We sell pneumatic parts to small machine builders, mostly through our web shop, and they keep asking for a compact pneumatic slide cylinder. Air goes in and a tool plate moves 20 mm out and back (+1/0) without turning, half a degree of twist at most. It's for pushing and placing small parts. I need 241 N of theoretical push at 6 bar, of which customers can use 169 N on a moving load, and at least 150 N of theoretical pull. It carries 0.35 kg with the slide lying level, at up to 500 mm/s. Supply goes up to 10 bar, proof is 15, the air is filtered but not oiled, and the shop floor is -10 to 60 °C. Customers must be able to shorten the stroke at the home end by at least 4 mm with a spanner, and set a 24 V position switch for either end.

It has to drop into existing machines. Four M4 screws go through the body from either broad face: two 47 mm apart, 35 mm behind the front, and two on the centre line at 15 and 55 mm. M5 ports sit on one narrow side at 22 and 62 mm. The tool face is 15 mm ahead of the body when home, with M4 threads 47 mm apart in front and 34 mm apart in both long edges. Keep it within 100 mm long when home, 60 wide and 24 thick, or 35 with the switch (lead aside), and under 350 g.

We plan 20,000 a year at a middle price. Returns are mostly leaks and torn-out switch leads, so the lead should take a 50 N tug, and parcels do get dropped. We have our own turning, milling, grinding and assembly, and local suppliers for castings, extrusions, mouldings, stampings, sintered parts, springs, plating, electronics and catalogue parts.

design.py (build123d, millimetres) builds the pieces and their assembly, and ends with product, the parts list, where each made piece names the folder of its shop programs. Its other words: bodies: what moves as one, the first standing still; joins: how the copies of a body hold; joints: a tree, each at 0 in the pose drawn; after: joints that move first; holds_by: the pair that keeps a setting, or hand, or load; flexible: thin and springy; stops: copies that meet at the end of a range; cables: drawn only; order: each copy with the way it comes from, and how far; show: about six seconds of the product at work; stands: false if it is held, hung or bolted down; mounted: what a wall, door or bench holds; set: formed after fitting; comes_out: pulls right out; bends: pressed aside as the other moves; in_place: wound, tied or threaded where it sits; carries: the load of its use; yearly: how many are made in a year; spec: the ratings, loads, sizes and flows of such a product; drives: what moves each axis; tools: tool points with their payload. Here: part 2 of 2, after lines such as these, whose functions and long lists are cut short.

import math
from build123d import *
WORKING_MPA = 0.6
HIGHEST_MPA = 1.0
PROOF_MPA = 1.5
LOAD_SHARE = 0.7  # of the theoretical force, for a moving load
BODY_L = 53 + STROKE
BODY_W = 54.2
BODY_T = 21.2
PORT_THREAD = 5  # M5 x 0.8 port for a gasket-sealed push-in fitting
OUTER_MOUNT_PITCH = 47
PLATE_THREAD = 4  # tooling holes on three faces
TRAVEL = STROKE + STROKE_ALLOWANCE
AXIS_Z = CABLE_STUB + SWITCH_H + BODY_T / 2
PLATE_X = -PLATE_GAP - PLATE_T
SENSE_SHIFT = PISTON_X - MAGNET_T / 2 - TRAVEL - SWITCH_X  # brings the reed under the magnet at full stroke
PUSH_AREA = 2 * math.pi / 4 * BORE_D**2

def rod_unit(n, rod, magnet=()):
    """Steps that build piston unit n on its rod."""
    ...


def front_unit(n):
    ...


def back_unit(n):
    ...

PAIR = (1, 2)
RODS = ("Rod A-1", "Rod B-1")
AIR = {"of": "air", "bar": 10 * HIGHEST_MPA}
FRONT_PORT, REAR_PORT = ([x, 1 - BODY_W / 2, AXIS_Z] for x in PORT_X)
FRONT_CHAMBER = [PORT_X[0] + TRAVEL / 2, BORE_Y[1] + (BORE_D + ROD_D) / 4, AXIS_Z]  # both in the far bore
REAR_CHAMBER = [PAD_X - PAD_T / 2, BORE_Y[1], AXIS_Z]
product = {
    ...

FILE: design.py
    # Bores, rods, rod bearings and all seals are put in with lithium grease, NLGI 2.
    # The hollows of cups and wipers are filled with it, so the air needs no oil.
    "order": [
        {"put": ["Body-1"]},
        rod_unit(1, RODS[0]),
        rod_unit(2, RODS[1], ("Magnet washer-1", "Magnet-1")),
        *[{"put": [f"@rod unit {n}"], "from": [-1, 0, 0], "travel": 70} for n in PAIR],
        *[front_unit(n) for n in PAIR],
        *[{"put": [f"@front cover {n}"], "from": [-1, 0, 0], "travel": 35} for n in PAIR],
        {"put": ["Circlip-1", "Circlip-2"], "from": [-1, 0, 0], "travel": 15},
        *[back_unit(n) for n in PAIR],
        *[{"put": [f"@back cover {n}"], "from": [1, 0, 0], "travel": 15} for n in PAIR],
        {"put": ["Circlip-3", "Circlip-4"], "from": [1, 0, 0], "travel": 10},
        {"group": "stop", "steps": [
            {"put": ["Stop screw-1"]},
            {"put": ["Stop tip-1"], "from": [-1, 0, 0], "travel": 5},
            {"put": ["Locknut-1"], "from": [1, 0, 0], "travel": 16}]},
        {"put": ["@stop"], "from": [-1, 0, 0], "travel": 20},
        {"put": ["Tool plate-1"], "from": [-1, 0, 0], "travel": 10},
        {"put": ["Plate screw-1", "Plate screw-2"], "from": [-1, 0, 0], "travel": 20},
        {"group": "board", "steps": [
            {"put": ["Switch board-1"]},
            {"put": ["Reed contact-1", "Lamp-1"], "from": [0, 0, -1], "travel": 8}]},
        {"group": "lead", "steps": [
            {"put": ["Cable sheath-1"]},
            {"put": ["Crimp sleeve-1"], "from": [0, 0, 1], "travel": 5}]},
        {"group": "switch", "steps": [
            {"put": ["Switch housing-1"]},
            {"put": ["@lead"], "from": [0, 0, 1], "travel": 30},
            {"put": ["@board"], "from": [0, 0, 1], "travel": 15},
            {"put": ["Potting-1"], "in_place": "poured"}]},
        {"put": ["Groove nut-1"], "from": [1, 0, 0], "travel": 70},
        {"put": ["@switch"], "from": [0, 0, -1], "travel": 10},
        {"put": ["Switch screw-1"], "from": [0, 0, -1], "travel": 16},
    ],
    "show": [
        {"move": {"stroke": TRAVEL}, "seconds": 1},
        {"move": {"switch setting": SENSE_SHIFT}, "seconds": 1},
        {"light": True, "seconds": 0.5},
        {"move": {"stroke": 0}, "light": False, "seconds": 0.7},
        {"move": {"stroke": TRAVEL}, "seconds": 0.7},
        {"light": True, "seconds": 0.5},
        {"move": {"stroke": 0}, "light": False, "seconds": 0.7},
        {"move": {"switch setting": 0}, "seconds": 0.9},
    ],
    "stands": False,
    "mounted": ["Body-1"],
    "carries": [{"on": ["Tool plate-1"], "newtons": 3.5}],
    "spec": {
        "grams": 290,
        "size": [BODY_L - PLATE_X, BODY_W, AXIS_Z + BODY_T / 2],
        "mates": [["Body-1", f"M{PORT_THREAD}"], ["Body-1", f"holes {OUTER_MOUNT_PITCH}"], ["Tool plate-1", f"M{PLATE_THREAD}"]],
        "volts": 24,
        "work": [{"drive": "stroke", "by": "fluid", "out": "stroke", "travel": TRAVEL, "newtons": round(LOAD_SHARE * PUSH_AREA * WORKING_MPA), "rated": round(PUSH_AREA * WORKING_MPA)}],
        "loads": [{"in": "Body-1", "bar": 10 * PROOF_MPA}, {"on": "Tool plate-1", "newtons": round(PUSH_AREA * HIGHEST_MPA), "way": [1, 0, 0]}],
        "flows": [
            {**AIR, "in": REAR_PORT, "out": REAR_CHAMBER, "open": {"stroke": 0}},
            {**AIR, "in": FRONT_PORT, "out": FRONT_CHAMBER, "open": {"stroke": 0}},
        ],
    },
}
